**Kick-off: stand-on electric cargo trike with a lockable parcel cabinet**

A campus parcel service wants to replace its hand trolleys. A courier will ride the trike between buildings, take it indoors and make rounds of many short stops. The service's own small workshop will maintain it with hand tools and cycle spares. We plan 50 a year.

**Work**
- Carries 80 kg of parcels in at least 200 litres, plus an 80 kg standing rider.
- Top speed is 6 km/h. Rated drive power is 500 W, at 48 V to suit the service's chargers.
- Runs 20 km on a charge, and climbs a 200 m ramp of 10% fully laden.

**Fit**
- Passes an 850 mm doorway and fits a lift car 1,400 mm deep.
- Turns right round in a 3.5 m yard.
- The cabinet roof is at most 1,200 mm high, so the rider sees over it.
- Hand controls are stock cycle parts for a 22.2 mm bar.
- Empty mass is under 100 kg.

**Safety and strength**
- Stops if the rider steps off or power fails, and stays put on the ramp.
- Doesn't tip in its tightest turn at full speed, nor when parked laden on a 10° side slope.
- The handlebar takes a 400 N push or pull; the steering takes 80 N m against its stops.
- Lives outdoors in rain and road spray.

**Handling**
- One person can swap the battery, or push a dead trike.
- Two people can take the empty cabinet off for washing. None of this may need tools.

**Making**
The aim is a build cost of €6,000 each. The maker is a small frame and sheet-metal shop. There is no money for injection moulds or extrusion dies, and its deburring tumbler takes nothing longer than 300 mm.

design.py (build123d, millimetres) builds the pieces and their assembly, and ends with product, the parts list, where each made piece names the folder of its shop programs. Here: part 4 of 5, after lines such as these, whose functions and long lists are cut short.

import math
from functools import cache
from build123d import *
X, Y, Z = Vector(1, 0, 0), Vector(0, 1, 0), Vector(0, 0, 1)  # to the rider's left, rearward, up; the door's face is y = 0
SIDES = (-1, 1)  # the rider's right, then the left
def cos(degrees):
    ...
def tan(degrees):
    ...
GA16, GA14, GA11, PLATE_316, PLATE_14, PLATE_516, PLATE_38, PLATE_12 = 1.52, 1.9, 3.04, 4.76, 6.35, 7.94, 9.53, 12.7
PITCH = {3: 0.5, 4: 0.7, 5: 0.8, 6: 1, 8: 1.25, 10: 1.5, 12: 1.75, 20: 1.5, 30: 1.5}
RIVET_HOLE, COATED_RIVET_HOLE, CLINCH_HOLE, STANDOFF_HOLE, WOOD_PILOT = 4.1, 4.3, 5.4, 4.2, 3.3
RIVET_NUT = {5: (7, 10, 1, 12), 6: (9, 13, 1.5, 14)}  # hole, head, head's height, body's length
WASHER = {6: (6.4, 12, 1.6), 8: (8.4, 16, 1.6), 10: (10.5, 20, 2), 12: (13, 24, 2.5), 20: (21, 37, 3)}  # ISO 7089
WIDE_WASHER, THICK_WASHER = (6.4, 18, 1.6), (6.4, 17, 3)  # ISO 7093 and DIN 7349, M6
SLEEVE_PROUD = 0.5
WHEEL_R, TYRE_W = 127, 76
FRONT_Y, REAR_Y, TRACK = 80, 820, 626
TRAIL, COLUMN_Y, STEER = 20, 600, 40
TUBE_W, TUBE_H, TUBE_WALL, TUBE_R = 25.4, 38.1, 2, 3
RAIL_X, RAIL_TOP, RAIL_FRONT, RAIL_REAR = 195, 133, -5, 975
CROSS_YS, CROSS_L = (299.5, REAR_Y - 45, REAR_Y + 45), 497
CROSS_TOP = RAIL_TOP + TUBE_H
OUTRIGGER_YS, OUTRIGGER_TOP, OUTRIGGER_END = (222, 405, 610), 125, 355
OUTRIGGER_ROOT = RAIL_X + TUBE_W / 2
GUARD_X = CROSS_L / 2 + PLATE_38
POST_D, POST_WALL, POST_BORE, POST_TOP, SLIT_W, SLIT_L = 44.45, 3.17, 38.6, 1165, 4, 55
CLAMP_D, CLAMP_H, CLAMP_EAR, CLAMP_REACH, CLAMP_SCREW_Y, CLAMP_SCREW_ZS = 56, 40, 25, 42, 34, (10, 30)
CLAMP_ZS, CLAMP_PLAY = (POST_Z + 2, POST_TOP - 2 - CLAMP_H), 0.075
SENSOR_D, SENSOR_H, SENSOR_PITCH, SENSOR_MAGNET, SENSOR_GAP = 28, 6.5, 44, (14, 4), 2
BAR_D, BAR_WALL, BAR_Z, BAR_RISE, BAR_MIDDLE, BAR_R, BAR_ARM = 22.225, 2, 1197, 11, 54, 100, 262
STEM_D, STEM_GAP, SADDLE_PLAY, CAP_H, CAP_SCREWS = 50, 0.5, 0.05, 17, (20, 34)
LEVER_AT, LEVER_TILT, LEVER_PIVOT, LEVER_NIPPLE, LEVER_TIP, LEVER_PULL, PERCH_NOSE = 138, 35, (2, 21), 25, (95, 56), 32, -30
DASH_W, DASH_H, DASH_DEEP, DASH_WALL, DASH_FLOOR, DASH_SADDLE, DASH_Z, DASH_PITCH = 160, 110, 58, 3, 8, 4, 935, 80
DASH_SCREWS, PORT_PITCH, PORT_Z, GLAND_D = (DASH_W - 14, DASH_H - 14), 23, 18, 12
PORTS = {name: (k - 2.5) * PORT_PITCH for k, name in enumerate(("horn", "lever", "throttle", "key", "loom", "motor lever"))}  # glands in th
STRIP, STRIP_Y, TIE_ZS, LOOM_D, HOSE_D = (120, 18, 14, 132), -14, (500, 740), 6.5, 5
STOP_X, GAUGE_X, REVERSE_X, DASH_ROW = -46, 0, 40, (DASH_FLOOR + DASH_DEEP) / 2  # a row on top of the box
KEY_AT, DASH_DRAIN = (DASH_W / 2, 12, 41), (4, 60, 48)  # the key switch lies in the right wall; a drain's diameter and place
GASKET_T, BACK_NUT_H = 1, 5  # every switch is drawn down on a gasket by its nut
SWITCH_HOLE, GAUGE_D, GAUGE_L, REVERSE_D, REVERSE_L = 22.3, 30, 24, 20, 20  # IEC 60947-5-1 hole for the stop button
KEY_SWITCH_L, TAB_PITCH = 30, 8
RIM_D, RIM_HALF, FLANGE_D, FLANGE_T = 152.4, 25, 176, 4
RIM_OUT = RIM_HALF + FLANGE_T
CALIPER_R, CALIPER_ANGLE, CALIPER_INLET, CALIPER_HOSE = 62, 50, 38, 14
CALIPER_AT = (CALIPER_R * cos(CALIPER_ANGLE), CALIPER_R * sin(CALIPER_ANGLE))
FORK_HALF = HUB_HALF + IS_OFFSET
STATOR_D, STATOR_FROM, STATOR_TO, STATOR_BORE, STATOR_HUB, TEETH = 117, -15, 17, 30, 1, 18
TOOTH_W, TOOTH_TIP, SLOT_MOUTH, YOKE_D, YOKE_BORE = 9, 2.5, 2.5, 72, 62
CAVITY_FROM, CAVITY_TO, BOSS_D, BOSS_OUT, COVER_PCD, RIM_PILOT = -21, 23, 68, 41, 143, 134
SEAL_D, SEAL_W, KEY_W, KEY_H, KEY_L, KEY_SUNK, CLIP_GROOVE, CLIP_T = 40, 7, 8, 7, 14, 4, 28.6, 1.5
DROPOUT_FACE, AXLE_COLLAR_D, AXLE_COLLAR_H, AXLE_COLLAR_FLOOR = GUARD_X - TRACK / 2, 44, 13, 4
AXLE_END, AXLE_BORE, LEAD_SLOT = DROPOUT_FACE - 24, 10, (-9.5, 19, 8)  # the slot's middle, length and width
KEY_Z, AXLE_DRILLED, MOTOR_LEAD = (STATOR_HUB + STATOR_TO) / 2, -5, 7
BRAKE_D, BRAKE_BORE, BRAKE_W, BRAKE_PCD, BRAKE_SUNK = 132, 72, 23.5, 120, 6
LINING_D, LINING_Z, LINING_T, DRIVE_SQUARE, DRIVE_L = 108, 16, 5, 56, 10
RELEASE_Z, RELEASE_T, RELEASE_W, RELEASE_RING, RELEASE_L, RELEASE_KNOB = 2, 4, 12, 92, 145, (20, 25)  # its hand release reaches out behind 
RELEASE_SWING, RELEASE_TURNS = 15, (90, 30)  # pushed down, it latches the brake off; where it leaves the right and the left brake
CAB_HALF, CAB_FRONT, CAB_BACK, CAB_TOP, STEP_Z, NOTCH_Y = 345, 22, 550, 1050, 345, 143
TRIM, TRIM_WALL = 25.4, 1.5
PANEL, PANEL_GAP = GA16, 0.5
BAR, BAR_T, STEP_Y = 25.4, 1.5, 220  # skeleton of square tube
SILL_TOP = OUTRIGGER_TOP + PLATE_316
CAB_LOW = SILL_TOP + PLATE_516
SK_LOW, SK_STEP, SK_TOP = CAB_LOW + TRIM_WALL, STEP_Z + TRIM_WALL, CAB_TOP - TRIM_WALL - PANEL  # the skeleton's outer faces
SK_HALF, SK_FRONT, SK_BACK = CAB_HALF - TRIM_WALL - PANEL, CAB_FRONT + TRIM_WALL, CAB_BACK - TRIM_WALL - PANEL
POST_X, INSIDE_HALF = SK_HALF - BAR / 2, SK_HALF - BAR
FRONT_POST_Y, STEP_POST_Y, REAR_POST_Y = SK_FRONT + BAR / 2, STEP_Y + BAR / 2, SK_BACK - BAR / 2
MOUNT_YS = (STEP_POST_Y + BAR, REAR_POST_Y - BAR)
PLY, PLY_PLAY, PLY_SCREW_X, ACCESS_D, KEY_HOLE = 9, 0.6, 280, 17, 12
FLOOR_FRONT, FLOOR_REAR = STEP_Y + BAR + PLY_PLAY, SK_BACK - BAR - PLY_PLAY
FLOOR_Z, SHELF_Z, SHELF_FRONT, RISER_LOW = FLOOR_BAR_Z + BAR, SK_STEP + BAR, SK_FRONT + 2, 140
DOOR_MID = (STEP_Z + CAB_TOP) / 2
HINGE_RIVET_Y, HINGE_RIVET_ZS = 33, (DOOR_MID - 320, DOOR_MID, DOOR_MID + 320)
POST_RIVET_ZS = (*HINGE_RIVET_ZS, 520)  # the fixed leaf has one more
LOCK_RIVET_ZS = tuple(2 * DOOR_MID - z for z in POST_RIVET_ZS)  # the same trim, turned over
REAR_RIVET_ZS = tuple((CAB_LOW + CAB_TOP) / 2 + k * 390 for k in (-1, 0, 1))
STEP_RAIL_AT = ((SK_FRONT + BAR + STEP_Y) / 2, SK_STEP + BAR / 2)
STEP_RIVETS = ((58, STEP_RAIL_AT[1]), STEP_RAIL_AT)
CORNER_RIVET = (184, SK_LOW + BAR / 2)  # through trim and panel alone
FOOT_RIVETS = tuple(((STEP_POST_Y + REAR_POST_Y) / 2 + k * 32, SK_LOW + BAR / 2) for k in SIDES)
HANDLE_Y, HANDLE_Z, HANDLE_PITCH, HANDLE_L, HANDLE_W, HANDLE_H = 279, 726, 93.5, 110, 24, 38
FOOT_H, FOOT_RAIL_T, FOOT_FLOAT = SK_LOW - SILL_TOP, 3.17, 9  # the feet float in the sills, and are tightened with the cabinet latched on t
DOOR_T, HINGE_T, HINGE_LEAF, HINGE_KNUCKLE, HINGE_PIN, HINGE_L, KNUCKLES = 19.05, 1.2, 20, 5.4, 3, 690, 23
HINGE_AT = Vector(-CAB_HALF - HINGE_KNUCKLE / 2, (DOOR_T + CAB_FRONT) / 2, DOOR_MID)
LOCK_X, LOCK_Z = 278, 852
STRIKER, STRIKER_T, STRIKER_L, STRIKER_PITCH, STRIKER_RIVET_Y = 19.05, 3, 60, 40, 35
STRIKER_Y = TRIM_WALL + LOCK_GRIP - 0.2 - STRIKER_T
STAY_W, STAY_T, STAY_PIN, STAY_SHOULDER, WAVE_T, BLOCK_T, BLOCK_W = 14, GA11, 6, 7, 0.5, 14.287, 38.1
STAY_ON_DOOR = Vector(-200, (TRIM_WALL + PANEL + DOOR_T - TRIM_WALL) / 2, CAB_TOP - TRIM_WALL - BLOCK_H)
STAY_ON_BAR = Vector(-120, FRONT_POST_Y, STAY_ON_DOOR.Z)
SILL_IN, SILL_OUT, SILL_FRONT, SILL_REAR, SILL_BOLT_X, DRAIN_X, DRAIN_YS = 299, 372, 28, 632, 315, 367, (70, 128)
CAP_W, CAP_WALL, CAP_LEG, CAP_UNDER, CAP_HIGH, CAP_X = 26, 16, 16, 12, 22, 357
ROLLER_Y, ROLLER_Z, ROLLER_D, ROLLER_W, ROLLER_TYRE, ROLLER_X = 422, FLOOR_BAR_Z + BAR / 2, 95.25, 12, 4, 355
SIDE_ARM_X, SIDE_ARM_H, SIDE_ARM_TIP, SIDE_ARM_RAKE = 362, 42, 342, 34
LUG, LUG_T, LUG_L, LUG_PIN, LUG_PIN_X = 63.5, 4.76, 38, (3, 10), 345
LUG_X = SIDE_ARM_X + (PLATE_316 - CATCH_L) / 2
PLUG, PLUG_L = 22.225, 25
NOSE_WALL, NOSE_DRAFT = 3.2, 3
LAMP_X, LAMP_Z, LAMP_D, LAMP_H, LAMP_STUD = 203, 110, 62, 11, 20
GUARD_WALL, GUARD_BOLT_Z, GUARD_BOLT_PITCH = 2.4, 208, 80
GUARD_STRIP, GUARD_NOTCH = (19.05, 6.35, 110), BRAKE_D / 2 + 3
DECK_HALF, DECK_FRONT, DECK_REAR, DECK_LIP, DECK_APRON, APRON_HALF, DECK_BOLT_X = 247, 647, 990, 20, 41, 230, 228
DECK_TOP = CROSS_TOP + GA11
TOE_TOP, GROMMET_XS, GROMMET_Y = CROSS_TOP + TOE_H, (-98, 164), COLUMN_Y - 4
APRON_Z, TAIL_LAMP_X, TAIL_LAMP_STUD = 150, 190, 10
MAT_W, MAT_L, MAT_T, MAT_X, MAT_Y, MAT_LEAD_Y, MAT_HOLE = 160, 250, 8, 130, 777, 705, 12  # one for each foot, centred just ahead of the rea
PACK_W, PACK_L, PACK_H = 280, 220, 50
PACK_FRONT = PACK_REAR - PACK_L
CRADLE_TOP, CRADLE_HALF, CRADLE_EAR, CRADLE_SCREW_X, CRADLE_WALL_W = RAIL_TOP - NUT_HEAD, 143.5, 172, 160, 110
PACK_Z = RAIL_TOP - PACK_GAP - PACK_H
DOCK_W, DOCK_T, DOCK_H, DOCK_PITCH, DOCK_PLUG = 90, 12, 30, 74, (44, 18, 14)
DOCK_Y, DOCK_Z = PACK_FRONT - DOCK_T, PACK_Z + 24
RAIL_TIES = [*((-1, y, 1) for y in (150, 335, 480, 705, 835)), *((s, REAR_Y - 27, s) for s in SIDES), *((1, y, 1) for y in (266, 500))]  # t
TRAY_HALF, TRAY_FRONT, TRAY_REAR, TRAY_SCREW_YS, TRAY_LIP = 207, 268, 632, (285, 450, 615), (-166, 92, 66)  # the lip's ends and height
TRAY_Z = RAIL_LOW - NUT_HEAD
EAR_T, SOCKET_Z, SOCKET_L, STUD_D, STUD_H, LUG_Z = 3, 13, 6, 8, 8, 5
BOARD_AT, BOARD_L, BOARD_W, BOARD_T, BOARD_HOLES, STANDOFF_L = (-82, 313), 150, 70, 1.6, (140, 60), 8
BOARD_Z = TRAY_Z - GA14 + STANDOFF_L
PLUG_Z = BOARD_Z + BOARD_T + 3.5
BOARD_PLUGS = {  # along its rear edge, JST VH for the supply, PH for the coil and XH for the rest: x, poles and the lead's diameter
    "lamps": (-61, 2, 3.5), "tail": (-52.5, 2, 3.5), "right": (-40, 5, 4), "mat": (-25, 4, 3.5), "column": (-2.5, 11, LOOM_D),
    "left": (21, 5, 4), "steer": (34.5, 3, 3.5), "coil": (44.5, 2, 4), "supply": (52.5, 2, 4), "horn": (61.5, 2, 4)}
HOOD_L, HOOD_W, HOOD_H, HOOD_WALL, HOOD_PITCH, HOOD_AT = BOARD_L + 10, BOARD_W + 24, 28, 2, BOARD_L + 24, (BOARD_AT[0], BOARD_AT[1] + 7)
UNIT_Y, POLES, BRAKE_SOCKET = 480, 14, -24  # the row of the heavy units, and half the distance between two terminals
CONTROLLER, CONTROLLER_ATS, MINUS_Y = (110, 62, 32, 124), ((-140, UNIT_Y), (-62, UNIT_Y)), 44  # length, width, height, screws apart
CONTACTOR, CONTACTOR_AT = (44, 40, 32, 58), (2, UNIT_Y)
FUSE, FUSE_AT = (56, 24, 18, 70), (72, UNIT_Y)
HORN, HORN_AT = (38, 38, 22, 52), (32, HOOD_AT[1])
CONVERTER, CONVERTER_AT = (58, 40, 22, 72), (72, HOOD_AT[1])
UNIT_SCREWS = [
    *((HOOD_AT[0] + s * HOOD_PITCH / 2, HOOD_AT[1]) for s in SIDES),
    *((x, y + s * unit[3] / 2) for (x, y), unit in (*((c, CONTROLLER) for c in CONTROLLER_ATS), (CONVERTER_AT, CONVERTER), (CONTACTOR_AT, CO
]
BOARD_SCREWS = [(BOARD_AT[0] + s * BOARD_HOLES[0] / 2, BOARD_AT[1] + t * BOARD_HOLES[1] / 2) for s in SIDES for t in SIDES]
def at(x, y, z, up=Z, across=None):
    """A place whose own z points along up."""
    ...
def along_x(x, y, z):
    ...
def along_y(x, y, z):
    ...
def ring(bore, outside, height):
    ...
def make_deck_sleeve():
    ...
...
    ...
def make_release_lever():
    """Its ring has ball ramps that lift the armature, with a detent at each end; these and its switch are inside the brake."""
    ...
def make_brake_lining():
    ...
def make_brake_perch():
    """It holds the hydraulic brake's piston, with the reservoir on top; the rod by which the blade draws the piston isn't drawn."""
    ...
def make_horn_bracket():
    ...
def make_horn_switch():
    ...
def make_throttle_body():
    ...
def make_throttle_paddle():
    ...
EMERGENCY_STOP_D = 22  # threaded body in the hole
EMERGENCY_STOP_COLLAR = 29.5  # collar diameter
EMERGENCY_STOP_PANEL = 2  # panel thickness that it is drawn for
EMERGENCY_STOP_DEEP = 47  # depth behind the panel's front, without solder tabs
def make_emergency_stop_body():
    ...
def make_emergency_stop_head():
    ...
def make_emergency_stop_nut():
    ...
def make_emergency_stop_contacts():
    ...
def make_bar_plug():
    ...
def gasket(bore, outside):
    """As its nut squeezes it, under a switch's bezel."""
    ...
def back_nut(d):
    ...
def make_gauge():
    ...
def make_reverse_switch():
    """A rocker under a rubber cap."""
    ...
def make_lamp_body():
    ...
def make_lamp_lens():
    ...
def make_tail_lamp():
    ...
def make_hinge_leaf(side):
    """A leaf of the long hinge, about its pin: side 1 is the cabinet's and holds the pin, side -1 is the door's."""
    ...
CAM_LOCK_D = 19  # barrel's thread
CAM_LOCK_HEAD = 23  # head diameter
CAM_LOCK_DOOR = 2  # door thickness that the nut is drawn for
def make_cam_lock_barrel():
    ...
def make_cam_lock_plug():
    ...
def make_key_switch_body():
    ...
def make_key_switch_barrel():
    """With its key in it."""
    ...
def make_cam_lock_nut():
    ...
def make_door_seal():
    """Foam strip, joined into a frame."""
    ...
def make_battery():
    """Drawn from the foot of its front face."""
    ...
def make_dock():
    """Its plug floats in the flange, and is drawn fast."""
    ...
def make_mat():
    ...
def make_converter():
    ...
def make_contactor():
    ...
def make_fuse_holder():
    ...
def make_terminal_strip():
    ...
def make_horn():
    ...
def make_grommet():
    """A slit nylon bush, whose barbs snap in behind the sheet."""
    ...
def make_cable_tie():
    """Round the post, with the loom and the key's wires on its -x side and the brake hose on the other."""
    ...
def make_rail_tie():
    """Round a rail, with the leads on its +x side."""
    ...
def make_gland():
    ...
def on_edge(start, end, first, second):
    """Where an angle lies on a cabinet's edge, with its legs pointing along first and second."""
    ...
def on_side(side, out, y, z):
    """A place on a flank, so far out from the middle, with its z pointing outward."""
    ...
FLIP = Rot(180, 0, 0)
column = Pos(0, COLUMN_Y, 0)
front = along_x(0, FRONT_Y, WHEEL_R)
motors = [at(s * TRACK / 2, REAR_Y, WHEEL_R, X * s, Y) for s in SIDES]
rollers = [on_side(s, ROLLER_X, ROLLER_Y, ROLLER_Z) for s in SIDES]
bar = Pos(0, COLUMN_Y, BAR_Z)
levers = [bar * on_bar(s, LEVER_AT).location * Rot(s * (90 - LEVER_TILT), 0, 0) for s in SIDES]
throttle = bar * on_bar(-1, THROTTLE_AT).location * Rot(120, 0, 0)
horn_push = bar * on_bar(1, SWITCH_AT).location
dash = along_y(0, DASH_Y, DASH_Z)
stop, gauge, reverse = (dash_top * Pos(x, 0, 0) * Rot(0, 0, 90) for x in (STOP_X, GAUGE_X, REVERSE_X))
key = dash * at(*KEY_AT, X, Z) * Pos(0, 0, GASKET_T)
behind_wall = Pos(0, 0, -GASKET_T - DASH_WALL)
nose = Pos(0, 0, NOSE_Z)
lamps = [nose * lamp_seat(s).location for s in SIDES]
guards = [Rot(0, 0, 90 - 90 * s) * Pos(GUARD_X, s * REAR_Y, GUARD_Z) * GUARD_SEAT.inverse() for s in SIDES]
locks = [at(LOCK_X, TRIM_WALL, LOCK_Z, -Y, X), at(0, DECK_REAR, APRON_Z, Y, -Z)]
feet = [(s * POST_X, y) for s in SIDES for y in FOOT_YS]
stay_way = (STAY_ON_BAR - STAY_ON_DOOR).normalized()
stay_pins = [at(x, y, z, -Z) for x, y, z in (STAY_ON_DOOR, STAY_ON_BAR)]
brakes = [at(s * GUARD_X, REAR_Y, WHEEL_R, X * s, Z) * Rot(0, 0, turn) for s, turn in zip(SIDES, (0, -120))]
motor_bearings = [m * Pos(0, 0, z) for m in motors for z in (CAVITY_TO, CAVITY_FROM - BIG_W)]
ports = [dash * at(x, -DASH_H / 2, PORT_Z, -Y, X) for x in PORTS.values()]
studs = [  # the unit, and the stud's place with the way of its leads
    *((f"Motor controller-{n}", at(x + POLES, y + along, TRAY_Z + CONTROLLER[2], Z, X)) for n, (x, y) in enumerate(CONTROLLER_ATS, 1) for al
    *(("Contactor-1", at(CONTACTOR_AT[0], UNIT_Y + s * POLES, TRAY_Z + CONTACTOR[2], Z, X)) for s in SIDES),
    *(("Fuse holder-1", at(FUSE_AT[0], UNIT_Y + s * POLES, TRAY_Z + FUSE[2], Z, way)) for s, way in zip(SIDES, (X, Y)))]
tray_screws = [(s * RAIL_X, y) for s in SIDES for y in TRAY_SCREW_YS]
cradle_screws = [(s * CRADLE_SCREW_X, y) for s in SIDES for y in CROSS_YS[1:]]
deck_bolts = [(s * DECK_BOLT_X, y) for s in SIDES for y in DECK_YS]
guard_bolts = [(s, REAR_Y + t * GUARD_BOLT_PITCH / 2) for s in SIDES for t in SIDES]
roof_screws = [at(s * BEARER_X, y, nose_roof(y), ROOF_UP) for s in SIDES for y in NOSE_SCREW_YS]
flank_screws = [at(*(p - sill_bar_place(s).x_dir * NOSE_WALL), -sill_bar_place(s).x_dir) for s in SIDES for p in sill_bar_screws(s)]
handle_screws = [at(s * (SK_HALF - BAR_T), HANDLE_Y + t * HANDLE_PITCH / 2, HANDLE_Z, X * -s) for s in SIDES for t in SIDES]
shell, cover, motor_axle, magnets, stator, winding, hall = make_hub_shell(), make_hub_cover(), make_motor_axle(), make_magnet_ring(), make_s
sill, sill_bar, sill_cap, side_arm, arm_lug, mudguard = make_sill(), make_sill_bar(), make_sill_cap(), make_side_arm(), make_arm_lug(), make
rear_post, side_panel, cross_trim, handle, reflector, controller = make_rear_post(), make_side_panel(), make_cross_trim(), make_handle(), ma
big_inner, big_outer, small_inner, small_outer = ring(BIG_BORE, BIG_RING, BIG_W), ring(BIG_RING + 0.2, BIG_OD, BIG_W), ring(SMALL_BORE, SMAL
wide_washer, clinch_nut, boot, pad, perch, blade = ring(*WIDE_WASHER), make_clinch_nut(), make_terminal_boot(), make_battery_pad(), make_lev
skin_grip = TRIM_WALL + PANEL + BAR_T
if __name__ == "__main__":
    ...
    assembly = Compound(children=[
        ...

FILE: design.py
        *[along_x(CLAMP_EAR / 2, COLUMN_Y + CLAMP_SCREW_Y, z + dz) * make_screw("ISO4762", 6, 25) for z in CLAMP_ZS for dz in CLAMP_SCREW_ZS],  # Clamp screw
        column * Pos(0, 0, POST_TOP) * make_bar_stem(),  # Bar stem-1
        bar * make_handlebar(),  # Handlebar-1
        *[bar * on_bar(s, BAR_ARM).location * Rot(0, 90, 0) * make_bar_plug() for s in SIDES],  # Bar plug
        bar * make_stem_cap(),  # Stem cap-1
        *[bar * Pos(0, 0, CAP_H) * p * make_screw("ISO4762", 5, 25) for p in GridLocations(*CAP_SCREWS, 2, 2)],  # Stem screw
        levers[0] * perch,  # Motor lever perch-1
        levers[0] * Pos(*LEVER_PIVOT) * blade,  # Motor lever-1
        levers[1] * make_brake_perch(),  # Lever perch-1
        levers[1] * Pos(*LEVER_PIVOT) * blade,  # Brake lever-1
        throttle * make_throttle_body(),  # Throttle body-1
        throttle * make_throttle_paddle(),  # Throttle paddle-1
        horn_push * make_horn_bracket(),  # Horn bracket-1
        horn_push * Pos(-10, BAR_D / 2 + 12, 0) * Rot(-90, 0, 0) * make_horn_switch(),  # Horn switch-1
        *[dash * Pos(0, s * DASH_PITCH / 2, DASH_SADDLE) * make_rivet_nut(5) for s in SIDES],  # Dash nut
        dash * make_dash_box(),  # Dash box-1
        *[dash * Pos(0, s * DASH_PITCH / 2, DASH_FLOOR) * make_screw("ISO7380", 5, 12) for s in SIDES],  # Dash screw
        dash * Pos(0, 0, DASH_DEEP) * make_dash_lid(),  # Dash lid-1
        *[dash * Pos(0, 0, DASH_DEEP + GA14) * p * make_screw("TAPPING", 2.9, 9.5) for p in GridLocations(*DASH_SCREWS, 2, 2)],  # Lid screw
        stop * make_emergency_stop_body(),  # Stop button body-1
        stop * make_emergency_stop_head(),  # Stop button head-1
        stop * behind_wall * Pos(0, 0, EMERGENCY_STOP_PANEL) * make_emergency_stop_nut(),  # Stop button nut-1
        stop * make_emergency_stop_contacts(),  # Stop button contacts-1
        stop * gasket(EMERGENCY_STOP_D, EMERGENCY_STOP_COLLAR),  # Stop button gasket-1
        key * make_key_switch_body(),  # Key switch body-1
        key * make_key_switch_barrel(),  # Key switch barrel-1
        key * behind_wall * Pos(0, 0, CAM_LOCK_DOOR) * make_cam_lock_nut(),  # Key switch nut-1
        key * gasket(CAM_LOCK_D, CAM_LOCK_HEAD),  # Key switch gasket-1
        dash * at(0, STRIP_Y, DASH_FLOOR, Z, Y) * make_terminal_strip(),  # Terminal strip-1
        *[dash * Pos(s * STRIP[3] / 2, STRIP_Y, DASH_FLOOR + EAR_T) * make_screw("TAPPING", 2.9, 9.5) for s in SIDES],  # Strip screw
        *[place * make_gland() for place in ports],  # Gland
        *[place * Pos(0, 0, -DASH_WALL) * FLIP * hexagon_nut(GLAND_D, 15, 3, 3) for place in ports],  # Gland nut
        *[column * Pos(0, 0, z) * make_cable_tie() for z in TIE_ZS],  # Cable tie
        gauge * make_gauge(),  # Battery gauge-1
        gauge * gasket(GAUGE_D, GAUGE_D + 5),  # Gauge gasket-1
        gauge * behind_wall * FLIP * back_nut(GAUGE_D),  # Gauge nut-1
        reverse * make_reverse_switch(),  # Reverse switch-1
        reverse * gasket(REVERSE_D, REVERSE_D + 5),  # Reverse switch gasket-1
        reverse * behind_wall * FLIP * back_nut(REVERSE_D),  # Reverse switch nut-1

        *[m * motor_axle for m in motors],  # Motor axle
        *[m * at(STATOR_BORE / 2 - KEY_SUNK, 0, KEY_Z, X, Z) * make_parallel_key() for m in motors],  # Stator key
        *[m * stator for m in motors],  # Stator
        *[m * winding for m in motors],  # Winding
        *[m * hall for m in motors],  # Hall board
        *[m * make_winding_thermistor() for m in motors],  # Winding thermistor
        *[m * Pos(0, 0, STATOR_TO) * make_circlip() for m in motors],  # Stator circlip
        *[m * Pos(0, 0, AXLE_END) * make_lead_seal() for m in motors],  # Lead seal
        *[m * shell for m in motors],  # Hub shell
        *[m * magnets for m in motors],  # Magnet ring
        *[m * cover for m in motors],  # Hub cover
        *[m * make_tyre() for m in motors],  # Rear tyre
        *[place * big_inner for place in motor_bearings],  # Motor bearing inner
        *[place * big_outer for place in motor_bearings],  # Motor bearing outer
        *[m * Pos(0, 0, -BOSS_OUT) * make_shaft_seal() for m in motors],  # Shaft seal
        *[m * Pos(0, 0, -RIM_OUT) * p * FLIP * make_screw("ISO4762", 4, 12) for m in motors for p in PolarLocations(COVER_PCD / 2, 8)],  # Cover screw
        *[m * Pos(0, 0, RIM_HALF) * make_rim_ring() for m in motors],  # Rim ring
        *[m * Pos(0, 0, RIM_HALF + PLATE_316) * p * make_screw("ISO4762", 4, 12) for m in motors for p in PolarLocations(COVER_PCD / 2, 8)],  # Ring screw
        *[m * Pos(0, 0, DROPOUT_FACE) * make_axle_collar() for m in motors],  # Axle collar
        *[m * Pos(0, 0, DROPOUT_FACE - PLATE_38) * FLIP * ring(*WASHER[20]) for m in motors],  # Motor washer
        *[m * Pos(0, 0, DROPOUT_FACE - PLATE_38 - WASHER[20][2]) * FLIP * make_nut(20) for m in motors],  # Motor nut
        *[place * make_spring_brake() for place in brakes],  # Spring brake
        *[place * Pos(0, 0, RELEASE_Z) * Rot(0, 0, turn) * make_release_lever() for place, turn in zip(brakes, RELEASE_TURNS)],  # Release lever
        *[m * Pos(0, 0, DROPOUT_FACE + LINING_Z) * make_brake_lining() for m in motors],  # Brake lining
        *[place * Pos(0, 0, BRAKE_W - BRAKE_SUNK) * p * make_screw("ISO4762", 5, 25) for place in brakes for p in PolarLocations(BRAKE_PCD / 2, 3)],  # Brake screw
        *[place * mudguard for place in guards],  # Mudguard
        *[at(s * (GUARD_X + GUARD_WALL + GUARD_STRIP[1] / 2), REAR_Y, GUARD_BOLT_Z, Y, Z) * make_guard_strip() for s in SIDES],  # Guard strip
        *[at(s * CROSS_L / 2, y, GUARD_BOLT_Z, X * -s) * make_screw("ISO7380", 6, 20) for s, y in guard_bolts],  # Guard bolt

        Pos(0, DECK_FRONT, CROSS_TOP) * make_deck(),  # Deck-1
        *[Pos(x, GROMMET_Y, TOE_TOP) * make_grommet() for x in GROMMET_XS],  # Grommet
        *[Pos(x, y, DECK_TOP) * make_screw("ISO7380", 6, 50) for x, y in deck_bolts],  # Deck bolt
        *[at(x, y, CROSS_TOP - TUBE_WALL, -Z) * make_deck_sleeve() for x, y in deck_bolts],  # Deck sleeve
        *[at(x, y, RAIL_TOP - SLEEVE_PROUD, -Z) * make_nut(6) for x, y in deck_bolts],  # Deck nut
        *[Pos(s * MAT_X, MAT_Y, DECK_TOP) * make_mat() for s in SIDES],  # Rider mat
        *[along_y(s * TAIL_LAMP_X, DECK_REAR, APRON_Z) * make_tail_lamp() for s in SIDES],  # Tail lamp
        *[at(s * TAIL_LAMP_X, DECK_REAR - GA11, APRON_Z, -Y, X) * hexagon_nut(TAIL_LAMP_STUD, 14, 3, 3) for s in SIDES],  # Tail lamp nut
        Pos(0, DOCK_Y + GA14, PACK_Z - GA14) * make_battery_cradle(),  # Battery cradle-1
        *[at(x, y, CRADLE_TOP - GA14, -Z) * make_screw("ISO7380", 6, 16) for x, y in cradle_screws],  # Cradle screw
        along_y(0, DOCK_Y, DOCK_Z) * make_dock(),  # Dock-1
        *[at(s * DOCK_PITCH / 2, DOCK_Y - GA14, DOCK_Z, -Y) * make_screw("ISO7380", 4, 10) for s in SIDES],  # Dock screw
        Pos(0, PACK_FRONT, PACK_Z) * make_battery(),  # Battery-1
        *[at(0, y, RAIL_TOP, -Z, X) * pad for y in CROSS_YS[1:]],  # Battery pad
        *[at(s * (CRADLE_HALF - GA14), PACK_FRONT + PACK_L / 2, PACK_Z + PACK_H / 2, X * -s, Y) * pad for s in SIDES],  # Battery pad
        Pos(0, TRAY_FRONT, TRAY_Z - GA14) * make_belly_tray(),  # Belly tray-1
        *[at(x, y, TRAY_Z - GA14, -Z) * make_screw("ISO7380", 6, 16) for x, y in tray_screws],  # Tray screw
        *[at(x, y, TRAY_Z - GA14, -Z) * clinch_nut for x, y in UNIT_SCREWS],  # Clinch nut
        *[Pos(x, y, TRAY_Z + EAR_T) * make_screw("ISO7380", 4, 8) for x, y in UNIT_SCREWS],  # Unit screw
        *[Pos(x, y, TRAY_Z - GA14) * ring(3, STANDOFF_HOLE, STANDOFF_L) for x, y in BOARD_SCREWS],  # Standoff
        Pos(*BOARD_AT, BOARD_Z) * make_interlock_board(),  # Interlock board-1
        *[Pos(x, y, BOARD_Z + BOARD_T) * make_screw("ISO7380", 3, 6) for x, y in BOARD_SCREWS],  # Board screw
        Pos(*HOOD_AT, TRAY_Z) * make_board_hood(),  # Board hood-1
        at(HOOD_AT[0], HOOD_AT[1] + HOOD_W / 2 - HOOD_WALL, TRAY_Z, -Y, X) * make_lead_comb(),  # Lead comb-1
        *[Pos(x, y, TRAY_Z) * controller for x, y in CONTROLLER_ATS],  # Motor controller
        Pos(*CONVERTER_AT, TRAY_Z) * make_converter(),  # Converter-1
        Pos(*CONTACTOR_AT, TRAY_Z) * make_contactor(),  # Contactor-1
        Pos(*FUSE_AT, TRAY_Z) * make_fuse_holder(),  # Fuse holder-1
        Pos(*HORN_AT, TRAY_Z) * make_horn(),  # Horn-1
        *[place * boot for _, place in studs],  # Terminal boot
        *[at(s * RAIL_X, y, RAIL_TOP - TUBE_H / 2, Y * -way, X * way) * make_rail_tie() for s, y, way in RAIL_TIES],  # Rail tie

        *[place * sill for place in (Pos(0, 0, SILL_TOP) * Rot(0, 180, 0), Pos(0, 0, OUTRIGGER_TOP))],  # Sill
        *[Pos(s * SILL_BOLT_X, y, SILL_TOP) * make_screw("ISO7380", 6, 40) for s in SIDES for y in OUTRIGGER_YS[:2]],  # Sill bolt
        *[Pos(s * SILL_BOLT_X, OUTRIGGER_YS[2], SILL_TOP + LUG_T) * make_screw("ISO7380", 6, 45) for s in SIDES],  # Lug bolt
        *[at(s * SILL_BOLT_X, y, OUTRIGGER_TOP - TUBE_WALL, -Z) * make_sill_sleeve() for s in SIDES for y in OUTRIGGER_YS],  # Sill sleeve
        *[at(s * SILL_BOLT_X, y, OUTRIGGER_TOP - TUBE_W - SLEEVE_PROUD, -Z) * make_nut(6) for s in SIDES for y in OUTRIGGER_YS],  # Sill nut
        *[sill_bar_place(s).location * sill_bar for s in SIDES],  # Sill bar
        *[at(p.X, p.Y, OUTRIGGER_TOP, -Z) * make_screw("ISO7380", 4, 12) for s in SIDES for p in sill_bar_feet(s)],  # Sill bar screw
        *[Pos(s * CAP_X, SILL_FRONT, OUTRIGGER_TOP) * sill_cap for s in SIDES],  # Sill cap
        *[at(s * CAP_X, SILL_FRONT + CAP_LEG / 2, OUTRIGGER_TOP - CAP_UNDER, -Z) * make_screw("ISO7380", 4, 16) for s in SIDES],  # Sill cap screw
        *[at(s * LUG_X, OUTRIGGER_YS[2], SILL_TOP, Y * s, X * -s) * arm_lug for s in SIDES],  # Arm lug
        *[Pos(s * LUG_PIN_X, OUTRIGGER_YS[2], OUTRIGGER_TOP) * make_lug_pin() for s in SIDES],  # Lug pin
        *[on_side(s, LUG_X, OUTRIGGER_YS[2], ROLLER_Z) * make_catch_pin() for s in SIDES],  # Catch pin

        *[at(s * (LUG_X - LUG_T), OUTRIGGER_YS[2], ROLLER_Z, X * -s) * make_nut(8) for s in SIDES],  # Catch nut
        nose * make_nose(),  # Nose-1
        *[place * wide_washer for place in roof_screws],  # Nose washer
        *[place * Pos(0, 0, WIDE_WASHER[2]) * make_screw("ISO7380", 6, 16) for place in roof_screws],  # Nose screw
        *[place * make_screw("ISO7380", 4, 12) for place in flank_screws],  # Flank screw
        *[place * make_lamp_body() for place in lamps],  # Lamp body
        *[place * reflector for place in lamps],  # Lamp reflector
        *[place * make_lamp_lens() for place in lamps],  # Lamp lens
        *[place * Pos(0, 0, -NOSE_WALL) * FLIP * hexagon_nut(LAMP_STUD, 24, 3, 3) for place in lamps],  # Lamp nut

        *[Pos(x, y, SILL_TOP) * make_cabinet_foot() for x, y in feet],  # Cabinet foot
        *[at(x, y, OUTRIGGER_TOP, -Z) * ring(*THICK_WASHER) for x, y in feet],  # Mount washer
        *[at(x, y, OUTRIGGER_TOP - THICK_WASHER[2], -Z) * make_screw("ISO7380", 6, 16) for x, y in feet],  # Mount screw
        Pos(-POST_X, FRONT_POST_Y, (SK_STEP + SK_TOP) / 2) * make_hinge_post(),  # Hinge post-1
        Pos(POST_X, FRONT_POST_Y, (SK_STEP + SK_TOP) / 2) * make_lock_post(),  # Lock post-1
        *[Pos(s * POST_X, REAR_POST_Y, (SK_LOW + SK_TOP) / 2) * rear_post for s in SIDES],  # Rear post
        *[Pos(s * POST_X, STEP_POST_Y, (SK_LOW + SHELF_Z) / 2) * make_step_post() for s in SIDES],  # Step post
        *[along_y(s * POST_X, (FRONT_POST_Y + REAR_POST_Y) / 2, SK_TOP - BAR / 2) * make_top_rail() for s in SIDES],  # Top rail
        *[at(s * POST_X, (FRONT_POST_Y + REAR_POST_Y) / 2, HANDLE_Z, Y, X * s) * make_handle_rail() for s in SIDES],  # Handle rail
        *[at(s * POST_X, *STEP_RAIL_AT, Y, X * s) * make_step_rail() for s in SIDES],  # Step rail
        *[at(s * POST_X, (STEP_POST_Y + REAR_POST_Y) / 2, SK_LOW + BAR / 2, Y, X) * make_foot_rail() for s in SIDES],  # Foot rail
        along_x(0, FRONT_POST_Y, SK_TOP - BAR / 2) * make_lintel(),  # Lintel-1
        *[along_x(0, REAR_POST_Y, top - BAR / 2) * make_rear_bar() for top in (SK_TOP, FLOOR_Z + PLY)],  # Rear bar
        *[along_x(0, y, SK_STEP + BAR / 2) * make_shelf_bar() for y in (FRONT_POST_Y, STEP_POST_Y)],  # Shelf bar
        *[along_x(0, y, ROLLER_Z) * make_mount_bar() for y in MOUNT_YS],  # Mount bar
        along_x(0, ROLLER_Y, ROLLER_Z) * make_axle_bar(),  # Axle bar-1
        *[on_side(s, SK_HALF - PLUG_L, ROLLER_Y, ROLLER_Z) * make_axle_plug() for s in SIDES],  # Axle plug
        Pos(0, FLOOR_FRONT, FLOOR_Z) * make_floor(),  # Floor-1
        Pos(0, SHELF_FRONT, SHELF_Z) * make_shelf(),  # Shelf-1
        at(0, STEP_Y + BAR, RISER_LOW, -Y, X) * make_riser(),  # Riser-1
        *[Pos(s * PLY_SCREW_X, y, FLOOR_Z + PLY) * make_screw("TAPPING", 4.2, 16) for s in SIDES for y in MOUNT_YS],  # Floor screw
        *[Pos(s * PLY_SCREW_X, y, SHELF_Z + PLY) * make_screw("TAPPING", 4.2, 16) for s in SIDES for y in (FRONT_POST_Y, STEP_POST_Y)],  # Shelf screw
        *[along_x(x, CAB_FRONT, CAB_LOW) * side_panel for x in (-SK_HALF - PANEL, SK_HALF)],  # Side panel
        along_y(0, SK_BACK, (SK_LOW + SK_TOP) / 2) * make_rear_panel(),  # Rear panel-1
        Pos(0, (SK_FRONT + SK_BACK + PANEL) / 2, SK_TOP) * make_roof(),  # Roof-1
        *[on_edge((-CAB_HALF, y, z), (CAB_HALF, y, z), Y * inward, Z * upward) * cross_trim for y, z, inward, upward in ((CAB_FRONT, CAB_TOP, 1, -1), (CAB_BACK, CAB_TOP, -1, -1), (CAB_FRONT, STEP_Z, 1, 1), (CAB_BACK, CAB_LOW, -1, 1))],  # Cross trim
        *[on_edge((s * CAB_HALF, CAB_FRONT, CAB_TOP), (s * CAB_HALF, CAB_BACK, CAB_TOP), -Z, X * -s) * make_top_trim() for s in SIDES],  # Top trim
        *[on_edge((s * CAB_HALF, CAB_FRONT, STEP_Z), (s * CAB_HALF, CAB_FRONT, CAB_TOP), Y, X * -s) * make_front_trim() for s in SIDES],  # Front trim
        *[on_edge((s * CAB_HALF, CAB_BACK, CAB_LOW), (s * CAB_HALF, CAB_BACK, CAB_TOP), X * -s, -Y) * make_rear_trim() for s in SIDES],  # Rear trim
        at(-CAB_HALF, CAB_FRONT, STEP_Z, Y, Z) * make_right_step_trim(),  # Right step trim-1
        at(CAB_HALF, NOTCH_Y, STEP_Z, -Y, Z) * make_left_step_trim(),  # Left step trim-1
        at(-CAB_HALF, NOTCH_Y, STEP_Z, -Z, Y) * make_right_notch_trim(),  # Right notch trim-1
        at(CAB_HALF, NOTCH_Y, CAB_LOW, Z, Y) * make_left_notch_trim(),  # Left notch trim-1
        at(-CAB_HALF, NOTCH_Y, CAB_LOW, Y, Z) * make_right_foot_trim(),  # Right foot trim-1
        at(CAB_HALF, CAB_BACK, CAB_LOW, -Y, Z) * make_left_foot_trim(),  # Left foot trim-1
        *[on_side(s, CAB_HALF, y, z) * make_blind_rivet(skin_grip) for s in SIDES for y, z in STEP_RIVETS],  # Trim rivet
        *[on_side(1, CAB_HALF, HINGE_RIVET_Y, z) * make_blind_rivet(skin_grip) for z in LOCK_RIVET_ZS],  # Trim rivet
        *[along_y(s * POST_X, CAB_BACK, z) * make_blind_rivet(skin_grip) for s in SIDES for z in REAR_RIVET_ZS],  # Trim rivet
        *[on_side(s, CAB_HALF, y, z) * make_blind_rivet(TRIM_WALL + PANEL + FOOT_RAIL_T) for s in SIDES for y, z in FOOT_RIVETS],  # Foot rivet
        *[on_side(s, CAB_HALF, *CORNER_RIVET) * make_blind_rivet(TRIM_WALL + PANEL) for s in SIDES],  # Corner rivet
        *[on_side(s, SK_HALF + PANEL, HANDLE_Y, HANDLE_Z) * handle for s in SIDES],  # Handle
        *[place * make_screw("ISO7380", 6, 12) for place in handle_screws],  # Handle screw
        *[place * make_roller() for place in rollers],  # Roller
        *[place * Pos(0, 0, 1 - ROLLER_W / 2) * make_roller_tyre() for place in rollers],  # Roller tyre
        *[place * Pos(0, 0, -ROLLER_W / 2) * make_roller_bush() for place in rollers],  # Roller bush
        *[on_side(s, SK_HALF + PANEL, ROLLER_Y, ROLLER_Z) * make_roller_sleeve() for s in SIDES],  # Roller sleeve
        *[along_x(x, ROLLER_Y, ROLLER_Z) * side_arm for x in (-SIDE_ARM_X - PLATE_316, SIDE_ARM_X)],  # Side arm
        *[on_side(s, SIDE_ARM_X - WAVE_T, ROLLER_Y, ROLLER_Z) * ring(*WASHER[12][:2], WAVE_T) for s in SIDES],  # Arm wave washer
        *[on_side(s, SIDE_ARM_X + PLATE_316, ROLLER_Y, ROLLER_Z) * ring(*WASHER[8]) for s in SIDES],  # Arm washer
        *[on_side(s, SIDE_ARM_X + PLATE_316 + WASHER[8][2], ROLLER_Y, ROLLER_Z) * make_screw("ISO4017", 8, 45) for s in SIDES],  # Roller bolt

        at(0, CAB_FRONT, DOOR_MID, -Y, X) * make_door_seal(),  # Door seal-1
        at(INSIDE_HALF, STRIKER_Y, LOCK_Z, Z, Y) * make_striker(),  # Striker-1
        *[at(INSIDE_HALF - STRIKER_T, STRIKER_RIVET_Y, LOCK_Z + s * STRIKER_PITCH / 2, -X) * make_blind_rivet(STRIKER_T + BAR_T) for s in SIDES],  # Striker rivet
        *[at(s * CAB_HALF, DOOR_T / 2, z, X * -s, Y) * make_door_rail() for s, z in ((-1, STEP_Z), (1, CAB_TOP))],  # Door rail
        at(-CAB_HALF, DOOR_T / 2, STEP_Z, Z, -Y) * make_hinge_stile(),  # Hinge stile-1
        at(CAB_HALF, DOOR_T / 2, STEP_Z, Z, Y) * make_lock_stile(),  # Lock stile-1
        at(0, TRIM_WALL + PANEL, DOOR_MID, -Y, X) * make_door_panel(),  # Door panel-1
        Pos(HINGE_AT) * make_hinge_leaf(1),  # Fixed leaf-1
        Pos(HINGE_AT) * make_hinge_leaf(-1),  # Door leaf-1
        *[on_side(-1, CAB_HALF + HINGE_T, HINGE_RIVET_Y, z) * make_blind_rivet(skin_grip + HINGE_T) for z in POST_RIVET_ZS],  # Post rivet
        *[on_side(-1, CAB_HALF + HINGE_T, DOOR_T / 2, z) * make_blind_rivet(TRIM_WALL + HINGE_T) for z in HINGE_RIVET_ZS],  # Door rivet
        *[place * make_cam_lock_barrel() for place in locks],  # Lock barrel
        *[place * make_cam_lock_plug() for place in locks],  # Lock plug
        *[place * Pos(0, 0, CAM_LOCK_DOOR - t) * make_cam_lock_nut() for place, t in zip(locks, (PANEL, GA11))],  # Lock nut
        Pos(STAY_ON_DOOR) * make_stay_block(),  # Stay block-1
        at(STAY_ON_BAR.X, STAY_ON_BAR.Y, SK_TOP - BAR, -Z) * make_rivet_nut(5),  # Stay nut-1
        at(*(STAY_ON_DOOR - Z * (WASHER[6][2] + STAY_T)), Z, stay_way) * make_door_stay(),  # Door stay-1
        *[place * Pos(0, 0, z) * ring(*WASHER[6]) for z in (0, WASHER[6][2] + STAY_T) for place in stay_pins],  # Stay washer
        *[place * Pos(0, 0, 2 * WASHER[6][2] + STAY_T) * ring(*WASHER[6][:2], WAVE_T) for place in stay_pins],  # Wave washer
        *[place * make_stay_pin() for place in stay_pins],  # Stay pin
    ])

    STEEL, ALLOY = "mild steel S235", "alloy steel 42CrMo4"
    SHEET, MACHINED, SECTION = "aluminium 5052-H32", "aluminium 6061-T6", "aluminium 6063-T6"
    BLUE, BLACK, WHITE = "#2f7fd0 paint", "black paint", "#f2f2ee plastic"

    def made(material, finish, *names, **more):
        return {name: {"folder": name.lower().replace(" ", "_"), "material": material, "finish": finish, **more} for name in names}

    def standard(size, *names):
        return {name: {"bought": size} for name in names}

    def unit(name, material, finish, grams, *threads, **more):
        return {"bought": name, "material": material, "finish": finish, "grams": grams, **({"threads": list(threads)} if threads else {}), **more}

    def thread(male, d, start, end, pitch=None):
        ends = [[0, 0, z] if isinstance(z, (int, float)) else list(z) for z in (start, end)]
        return {"male": male, "d": d, "pitch": pitch or PITCH[d], "from": ends[0], "to": ends[1]}

    def rivet_nut(d, grams, grip="0.5-3"):
        return unit(f"blind rivet nut M{d}, flat head, sheet {grip}, steel", "zinc steel", "zinc steel", grams, thread(False, d, RIVET_NUT[d][2], -RIVET_NUT[d][3]))

    def rivet(length, grip, metal="aluminium", grams=0.8):
        return unit(f"blind rivet 4 x {length}, dome, {metal}, grip {grip}", metal, metal, grams, set=True)

    def of(name, *numbers):
        return [f"{name}-{n}" for n in numbers]

    def first(name, count):
        return of(name, *range(1, count + 1))

    def one(*names):
        return [f"{name}-1" for name in names]

    def pairs(how, *groups):
        """Joins each group's first copy to each of its others."""
        return [[group[0], other, how] for group in groups for other in group[1:]]

    def put(copies, way=None, travel=60, **more):
        return {"put": [copies] if isinstance(copies, str) else copies, **({"from": list(way), "travel": travel} if way else {}), **more}

    def group(name, *steps):
        return {"group": name, "steps": list(steps)}

    def bearing(name, n):
        return [f"{name} bearing inner-{n}", f"{name} bearing outer-{n}"]

    def hinge(name, on, moves, place, axis, **more):
        return {"name": name, "type": "hinge", "on": on, "moves": moves, "at": list(place), "axis": list(axis), **more}

    def rear_wheel(n, out):
        eight = range(8 * n - 7, 8 * n + 1)
        return [
            group(f"stator {n}", put(f"Motor axle-{n}"), put(f"Stator key-{n}", Y, 20), put([f"Stator-{n}", f"Winding-{n}", f"Hall board-{n}", f"Winding thermistor-{n}"], out, 80), put(f"Stator circlip-{n}", out, 30), put(f"Lead seal-{n}", -out, 30)),
            group(f"cover {n}", put(f"Hub cover-{n}"), put(bearing("Motor", 2 * n), out, 30), put(f"Shaft seal-{n}", -out, 30)),
            group(f"motor {n}", put(f"Hub shell-{n}"), put(bearing("Motor", 2 * n - 1), -out, 80), put(f"Magnet ring-{n}", -out, 60), put(f"@stator {n}", -out, 90), put(f"@cover {n}", -out, 80),
                  put(of("Cover screw", *eight), -out, 70), put(f"Rear tyre-{n}", out, 90), put(f"Rim ring-{n}", out), put(of("Ring screw", *eight), out), put(f"Axle collar-{n}", -out)),
            put([f"Spring brake-{n}", f"Brake lining-{n}", f"Release lever-{n}"], out), put(of("Brake screw", 3 * n - 2, 3 * n - 1, 3 * n), out),
            put(f"@motor {n}", out, 100), put(f"Motor washer-{n}", -out, 20), put(f"Motor nut-{n}", -out, 15),
            group(f"mudguard {n}", put(f"Mudguard-{n}"), put(f"Guard strip-{n}", -Z)), put(f"@mudguard {n}", Z, 140), put(of("Guard bolt", 2 * n - 1, 2 * n), -out),
        ]

    def flank(n, side, front_post):
        """One side of the cabinet's skeleton, welded flat on the bench."""
        return group(f"flank {n}", put(f"Rear post-{n}"), put([f"Top rail-{n}", f"Handle rail-{n}", f"Foot rail-{n}"], -Y, 40), put([front_post, f"Step post-{n}"], -Y, 40), put(f"Step rail-{n}", X * side, 40))

    ROD_END, LOCK = "rod end M10, male, right-hand, bore 10, 14 kN", "cam lock 19 x 20, ramped cam 30, offset 4, 2 keys, keyed alike"
    TAPER, GROOVED = "taper roller bearing 32006, 30 x 55 x 17", "deep groove ball bearing 6006-2RS, 30 x 55 x 13"
    STATOR, CALIPER = "wound hub motor stator 117 x 32, M400-50A, slow winding, class F, 48 V 250 W, 2 N m/A, 17 N m at 125 rpm, three Hall sensors and an NTC thermistor", "hydraulic disc brake caliper, mineral oil, IS mount, left-hand, for a 140 mm disc"
    LEVER, MOTOR_LEVER = "hydraulic brake lever 22.2, mineral oil, with return spring, cut-out switch and parking catch", "Hall brake lever 22.2 with return spring, proportional, 5 V"
    BRAKE, TIP_WHEEL = "enclosed spring-applied brake 132 x 23.5, 30 N m, 48 V 25 W, with latching hand release and its switch", "solid wheel 100 x 32, bore 12, plain bearing, rubber, 70 kg"
    STOP, KEY, THROTTLE = "emergency stop button 22 mm, 40 mm head, twist release, 2 NC, IP66", "sealed key switch 19 mm, two flats, shuttered keyway, off-on, 1 NO, 60 V 2 A, potted leads, IP67", "Hall thumb throttle 22.2 with return spring, 5 V"
    GAUGE, REVERSE = "potted battery gauge M30, 12 V, one-wire input, with gasket and nut, IP67", "sealed rocker switch M20 with rubber cap, off-on, 12 V, with gasket and nut, IP67"
    LAMP, TAIL, HINGE, PUSH = "round LED lamp 62 mm, 7 LEDs, 12 V 5 W", "round LED tail lamp 28 mm, red, 12 V 1 W", "piano hinge 40 x 1.2, 690 long, stainless", "handlebar push switch 22.2 with clamp, 12 V"
    TYRE = "foam-filled tyre 10 x 3 for a 6 inch split rim, 120 kg"
    WHEELS, TIP_WHEELS = ("right wheel", "left wheel"), ("right tip wheel", "left tip wheel")
    RELEASES, ROLLERS, LATCHES = ("right brake release", "left brake release"), ("right roller", "left roller"), ("right latch", "left latch")

    def run(body, corners, radius):
        """The points of a cable that follows straight lines between corners, with each corner rounded."""
        corners = [Vector(c) for c in corners]
        ways = [(b - a).normalized() for a, b in zip(corners, corners[1:])]
        points = [(corners[0], ways[0])]
        for corner, before, after in zip(corners[1:], ways, ways[1:]):
            half = before.get_angle(after) / 2
            middle = corner + (after - before).normalized() * radius * (1 / cos(half) - 1)
            points += [(corner - before * radius * tan(half), before), *[(middle, (before + after).normalized())] * (half > 12), (corner + after * radius * tan(half), after)]
        return [[body, list(point), list(way)] for point, way in (*points, (corners[-1], ways[-1]))]

    def lead(d, colour, *runs):
        """Each run is a body and its corners; between two runs the cable hangs free."""
        return {"d": d, "finish": f"{colour} rubber", "through": [point for body, *corners in runs for point in run(body, corners, 3.4 * d)]}

    def on(place, x, y, z):
        return (place * Pos(x, y, z)).position

    def plug(name, out=0):
        return Vector(BOARD_AT[0] + BOARD_PLUGS[name][0], BOARD_AT[1] + BOARD_W / 2 + out, PLUG_Z)

    def socket(place, size, x, end, out=0):
        return Vector(place[0] + x, place[1] + end * (size[0] / 2 + SOCKET_L + out), TRAY_Z + SOCKET_Z)

    def stud(place, size, x, y, way, out=0):
        return Vector(place[0] + x, place[1] + y, TRAY_Z + size[2] + LUG_Z) + way * (STUD_D / 2 + out)

    def both(point, *args, out=20):
        """A terminal, and a corner straight out from it."""
        return point(*args), point(*args, out=out)

    def beside_post(angle, d):
        """A place for a lead under the cable ties."""
        return Vector(0, COLUMN_Y, 0) + (X * (POST_D / 2 + d / 2 + 0.1)).rotate(Axis.Z, angle)

    def to_strip(name, out):
        """From so far under the dash box, up through a gland to the terminal strip."""
        return [on(dash, PORTS[name], y, PORT_Z) for y in (-DASH_H / 2 - out, STRIP_Y - STRIP[1] / 2)]

    def drip_loop(name):
        """Down beside the post, and up into the dash box."""
        turn, end = to_strip(name, 44)
        return (turn.X, COLUMN_Y, DASH_Z), (turn.X, COLUMN_Y, turn.Z), turn, end

    def in_dash(d, colour, x, *corners):
        """From the top of the terminal strip to a switch or the gauge."""
        return lead(d, colour, ("column", *[on(dash, *c) for c in ((x, STRIP_Y, DASH_FLOOR + STRIP[2]), (x, STRIP_Y, corners[0][2]), *corners)]))

    def key_lead(tray, z, angle, s):
        """From the tray through the right grommet, up the post, and past the terminal strip to the key switch."""
        post, rise, x, (_, y, deep) = beside_post(angle, 2.5), Vector(GROMMET_XS[0] + 4, GROMMET_Y - 2 * s, 0), PORTS["key"] + 1.4 * s, KEY_AT
        inside = [(x, -DASH_H / 2 - 50, PORT_Z), (x, -42, PORT_Z), (x, -24, deep), (x, y - 1.4 * s, deep), (KEY_WIRE, y - 1.4 * s, deep)]
        return lead(2.5, "red", ("frame", *tray, (GAP, tray[-1][1], z), (GAP, 545, z), rise + Z * z, rise + Z * ABOVE_TOE),
                    ("column", post + Z * (TIE_ZS[0] - 10), post + Z * (TIE_ZS[1] + 14), *[on(dash, *corner) for corner in inside]))

    def motor_lead(s, place, motor):
        start, beside = socket(place, CONTROLLER, BRAKE_SOCKET + 11, 1), s * (RAIL_X + TUBE_W / 2 + 4.8)
        return lead(MOTOR_LEAD, "black", ("frame", start, (start.X, TRAY_REAR, start.Z), (start.X, 684, 86), (s * 224, 684, 86), (beside, 752, WHEEL_R), (beside, REAR_Y, WHEEL_R), on(motor, 0, 0, AXLE_END + 14), on(motor, 1.2, 0, -4), on(motor, -YOKE_BORE / 2, 0, -4)))

    def brake_lead(s, place):
        start, x = socket(place, CONTROLLER, BRAKE_SOCKET, 1), s * (GUARD_X + 8)
        return lead(3.5, "black", ("frame", start, (start.X, TRAY_REAR, start.Z), (start.X, 668, 82), (s * 245, 668, 82), (x, 720, WHEEL_R), (x, REAR_Y - BRAKE_D / 2, WHEEL_R)))

    def lamp_tail(n, z, out):
        return on(lamps[n], z, 0, -out)

    RIGHT, LEFT = CONTROLLER_ATS
    LANE, GAP = TUBE_W / 2 - RAIL_X + 6, (RIGHT[0] + LEFT[0]) / 2  # along the right rail, and between the controllers
    LOW, UNDER, NIPPLE = TRAY_Z + SOCKET_Z, TRAY_Z + 3, LEVER_PIVOT[1] + LEVER_NIPPLE
    TAP, AHEAD, MAT_SLEEVE = TRAY_Z + FUSE[2] + LUG_Z, COLUMN_Y - 10, DECK_TOP - 6
    STOP_WIRE, KEY_WIRE, ABOVE_TOE = DASH_H / 2 + GASKET_T + 8 - EMERGENCY_STOP_DEEP, DASH_W / 2 + GASKET_T - KEY_SWITCH_L, TOE_TOP + 10
    loom, hose = beside_post(172, LOOM_D), beside_post(0, HOSE_D)
    eye, outside = Vector(GROMMET_XS[1], GROMMET_Y, TOE_TOP - GA11 / 2), Vector(OUTRIGGER_ROOT + 5.8, GROMMET_Y, (OUTRIGGER_TOP + RAIL_TOP) / 2)
    inlet = on(front, CALIPER_AT[0] + CALIPER_INLET, CALIPER_AT[1] + CALIPER_INLET - 2.5, FORK_HALF + CALIPER_HOSE)

    # Rails. 48 V, 32 A at most: pack, dock, 40 A fuse and contactor to both controllers, in 6 mm2.
    #   12 V, 5 A: the converter, fed from the fuse holder's 2 A tap through the key switch, to the interlock board. With the key off, nothing draws on the pack.
    #   5 V and 3.3 V, 0.1 A: the board's regulators, for the Hall throttle, motor lever and steering sensor, and for its chip, watchdog and accelerometer.
    # Each hub motor: its own controller (15 A a phase), by a lead of three 2.5 mm2 phases, five Hall wires and the thermistor's wire through the hollow axle.
    #   The thermistor returns by the Hall ground. Its controller eases the current from 110 C, and cuts it and closes the brake at 130 C or if that wire is open or shorted.
    #   Each controller holds its wheel to 125 rpm by itself, downhill too. With the outer wheel at that speed, full lock gives 0.18 g; laden, the trike tips at 0.28 g.
    # Each spring brake: 48 V, 0.5 A from its controller's brake output. It is released only while the controller has supply and enable, and closes at rest.
    #   To push the trike, both release levers are latched down; their switches, by the brakes' leads, then inhibit the controllers.
    # The stop circuit has two channels, each through one contact of the stop button and one of the mats; either cuts the drives and applies both rear brakes.
    #   A: 12 V, stop button, mats, contactor's coil, and a transistor that the chip drives. B: both controllers' enable inputs, a transistor that a watchdog
    #   holds on only while the chip keeps pulsing it, mats, stop button, ground. The chip reads back contacts and transistors, and won't start if the channels differ.
    # Throttle, motor lever, the brake lever's switch, horn switch and reverse switch: by the terminal strip and the column loom to the board.
    # The board gives each controller its own torque over a serial line and reads its speed back. With the steering sensor it makes the differential and eases
    #   the speed in a turn to 0.1 g; its accelerometer holds grade and acceleration together to 0.15 g. Its program isn't part of this design.
    # Lamps, tail lamps and horn: a transistor each on the board. Gauge: one wire from the board, by the loom.
    # All leads are plugged to the board on the bench, before its hood goes on; the loom's free end goes to the terminal strip, before the dash box's lid goes on.
    #   The supply's plug (10 A) and the coil's (2 A) fit only their own sockets; plugs that are alike have like pins.
    #   The key's two wires are spliced to its potted leads in adhesive heat-shrink, so that no 48 V lies bare in the box.
    cables = [
        lead(6, "red", ("frame", (POLES, DOCK_Y, DOCK_Z), (POLES, 680, DOCK_Z), (FUSE_AT[0], 620, DOCK_Z), (FUSE_AT[0], 536, DOCK_Z), *both(stud, FUSE_AT, FUSE, 0, POLES, Y, out=16)[::-1])),
        lead(6, "red", ("frame", *both(stud, FUSE_AT, FUSE, 0, -POLES, -X, out=10), *both(stud, CONTACTOR_AT, CONTACTOR, 0, -POLES, X, out=21)[::-1])),
        lead(6, "red", ("frame", stud(CONTACTOR_AT, CONTACTOR, 0, POLES, -X), stud(LEFT, CONTROLLER, POLES, POLES, X))),
        lead(6, "black", ("frame", (-POLES, DOCK_Y, DOCK_Z), (-POLES, 690, DOCK_Z), (-158, 620, 122), *both(stud, RIGHT, CONTROLLER, POLES, MINUS_Y, -X, out=28)[::-1])),
        *[lead(6, colour, ("frame", stud(LEFT, CONTROLLER, POLES, y, -X), stud(RIGHT, CONTROLLER, POLES, y, X))) for colour, y in (("red", POLES), ("black", MINUS_Y))],
        *[motor_lead(s, place, motor) for s, place, motor in zip(SIDES, CONTROLLER_ATS, motors)],
        *[brake_lead(s, place) for s, place in zip(SIDES, CONTROLLER_ATS)],
        key_lead([*both(stud, FUSE_AT, FUSE, 0, -POLES, X, out=14), (FUSE_AT[0] + 18, 405, TAP)], TAP, 153, -1),
        key_lead([*both(socket, CONVERTER_AT, CONVERTER, POLES + 2, 1, out=14), (CONVERTER_AT[0] + POLES + 2, 397, TAP + 4)], TAP + 4, 160, 1),
        lead(2.5, "black", ("frame", *both(socket, CONVERTER_AT, CONVERTER, POLES - 2, 1, out=50), (48, 425, UNDER), (48, 640, UNDER), (-6, 680, UNDER), (-6, 692, DOCK_Z - 4), (-6, DOCK_Y, DOCK_Z - 4))),
        lead(4, "grey", ("frame", *both(socket, CONVERTER_AT, CONVERTER, -POLES, 1, out=35), *both(plug, "supply", out=42)[::-1])),
        lead(4, "black", ("frame", *both(plug, "horn", out=34), *both(socket, HORN_AT, HORN, -POLES, 1, out=34)[::-1])),
        lead(4, "black", ("frame", *both(plug, "coil", out=44), *both(socket, CONTACTOR_AT, CONTACTOR, -POLES, -1, out=16)[::-1])),
        *[lead(4, "grey", ("frame", *both(plug, name, out=38), *both(socket, place, CONTROLLER, POLES, -1, out=12)[::-1])) for name, place in (("right", RIGHT), ("left", LEFT))],
        lead(3.5, "black", ("frame", *both(plug, "steer", out=44), (-24, 430, UNDER), (-24, 553, UNDER), (0, 572, UNDER), (0, COLUMN_Y - SENSOR_D / 2, UNDER))),
        lead(3.5, "black", ("frame", *both(plug, "mat", out=32), (GAP, 407, UNDER), (GAP, 645, UNDER), (-MAT_X - 2, MAT_LEAD_Y, 110), (-MAT_X - 2, MAT_LEAD_Y, MAT_SLEEVE))),
        lead(3.5, "black", ("frame", *[(s * (MAT_X - 2), MAT_LEAD_Y + 2, z) for s, z in ((-1, MAT_SLEEVE), (-1, 145), (1, 145), (1, MAT_SLEEVE))])),
        lead(3.5, "black", ("frame", *both(plug, "tail", out=42), (LANE, 390, LOW), (LANE, 885, LOW), (LANE, 925, APRON_Z), (-TAIL_LAMP_X - 2, 950, APRON_Z), (-TAIL_LAMP_X - 2, DECK_REAR - 14, APRON_Z))),
        lead(3.5, "black", ("frame", (2 - TAIL_LAMP_X, DECK_REAR - 14, APRON_Z), (2 - TAIL_LAMP_X, 955, APRON_Z), (TAIL_LAMP_X, 955, APRON_Z), (TAIL_LAMP_X, DECK_REAR - 14, APRON_Z))),
        lead(3.5, "black", ("frame", *both(plug, "lamps", out=33), (LANE, 381, LOW), (LANE, 60, LOW), (LANE, -18, 150), lamp_tail(0, -2, 40), lamp_tail(0, -2, -2))),
        lead(3.5, "black", ("frame", lamp_tail(0, 2, -2), lamp_tail(0, 2, 34), (-110, -45, 265), (110, -45, 265), lamp_tail(1, 0, 34), lamp_tail(1, 0, -2))),
        lead(LOOM_D, "black", ("frame", *both(plug, "column", out=32), (GAP, 415, LOW + 2), (GAP, GROMMET_Y, LOW + 2), (GAP, GROMMET_Y, ABOVE_TOE)),
             ("column", loom + Z * (TIE_ZS[0] - 10), loom + Z * (TIE_ZS[1] + 14), *to_strip("loom", 50))),
        lead(3.5, "red", ("column", on(horn_push, -12, BAR_D / 2 + 16, 14), on(horn_push, -12, BAR_D / 2 + 16, 32), (112, AHEAD + 4, 1156), (132, AHEAD + 10, 1068), (58, COLUMN_Y, 1058), *drip_loop("horn"))),
        lead(3.5, "black", ("column", on(throttle, -7, 16, 0), on(throttle, -60, 16, 0), (-40, AHEAD + 16, 1110), (-30, AHEAD - 20, 1060), (20, AHEAD - 20, 1020), (32.5, AHEAD + 16, 980), (28, AHEAD + 16, 836), *to_strip("throttle", 44))),
        lead(3.5, "black", ("column", on(levers[0], PERCH_NOSE, NIPPLE - 7, 0), on(levers[0], -52, NIPPLE - 7, 0), (-96, AHEAD, 1161), (-37, AHEAD, 1146), *drip_loop("motor lever"))),
        lead(3.5, "black", ("column", on(levers[1], PERCH_NOSE, NIPPLE - 7, 0), on(levers[1], -50, NIPPLE - 7, 0), (104, AHEAD - 6, 1156), (108, AHEAD + 4, 1074), (35, COLUMN_Y, 1066), *drip_loop("lever"))),

        *[in_dash(1.6, "red", STOP_X - 10 + 2 * s, *[(STOP_X - out, y, DASH_ROW + 5 * s) for out, y in ((26, 0), (26, STOP_WIRE), (13, STOP_WIRE))]) for s in SIDES],
        *[in_dash(1.6, "red", STOP_X + 28 + 2 * s, *[(STOP_X + out, STOP_WIRE, DASH_ROW + 5 * s) for out in (28 + 2 * s, 13)]) for s in SIDES],
        *[in_dash(1.6, "red", REVERSE_X + s * TAB_PITCH / 2, (REVERSE_X + s * TAB_PITCH / 2, DASH_H / 2 + GASKET_T - REVERSE_L, DASH_ROW)) for s in SIDES],
        in_dash(2.5, "grey", GAUGE_X, (GAUGE_X, DASH_H / 2 + GASKET_T - GAUGE_L, DASH_ROW)),
        # The disc brake's hose: one sweep above the roof to the post, a slant through the left grommet, on outside the left rail, and an open loop to the fork
        {"d": HOSE_D, "finish": "black rubber", "through": [
            *run("column", [on(levers[1], PERCH_NOSE + 2, NIPPLE, 0), on(levers[1], -116, NIPPLE, 0), hose + Z * 1040, hose + Z * (TIE_ZS[0] - 10)], 90),
            *run("frame", [outside + (eye - outside) * 1.3, outside, (outside.X, 185, outside.Z), (165, 172, 230)], 55),
            *run("fork", [inlet + Z * 10, inlet], 0)]},
    ]

    product = {
        "name": "Stand-on electric cargo trike with parcel cabinet",
        "yearly": 50,
        "pieces": {
            **made(STEEL, BLACK, "Cross member", "Head member", "Outrigger", "Head plate", "Stop pin", "Nose bearer", "Gusset", "Head tube", "Fork arm"),
            **made("structural steel S355", BLACK, "Rail", "Hoop", "Dropout", "Skid", "Tip axle", "Fork crown", "Fork stem", "Fork leg"),
            **made(STEEL, "zinc steel", "Column arm", "Head spacer", "Steerer spacer", "Steerer ring", "Hub spacer", "Wheel spacer", "Deck sleeve", "Sill sleeve"),
            **made(ALLOY, "zinc steel", "Steerer", "Front axle", "Motor axle", "Axle collar"),
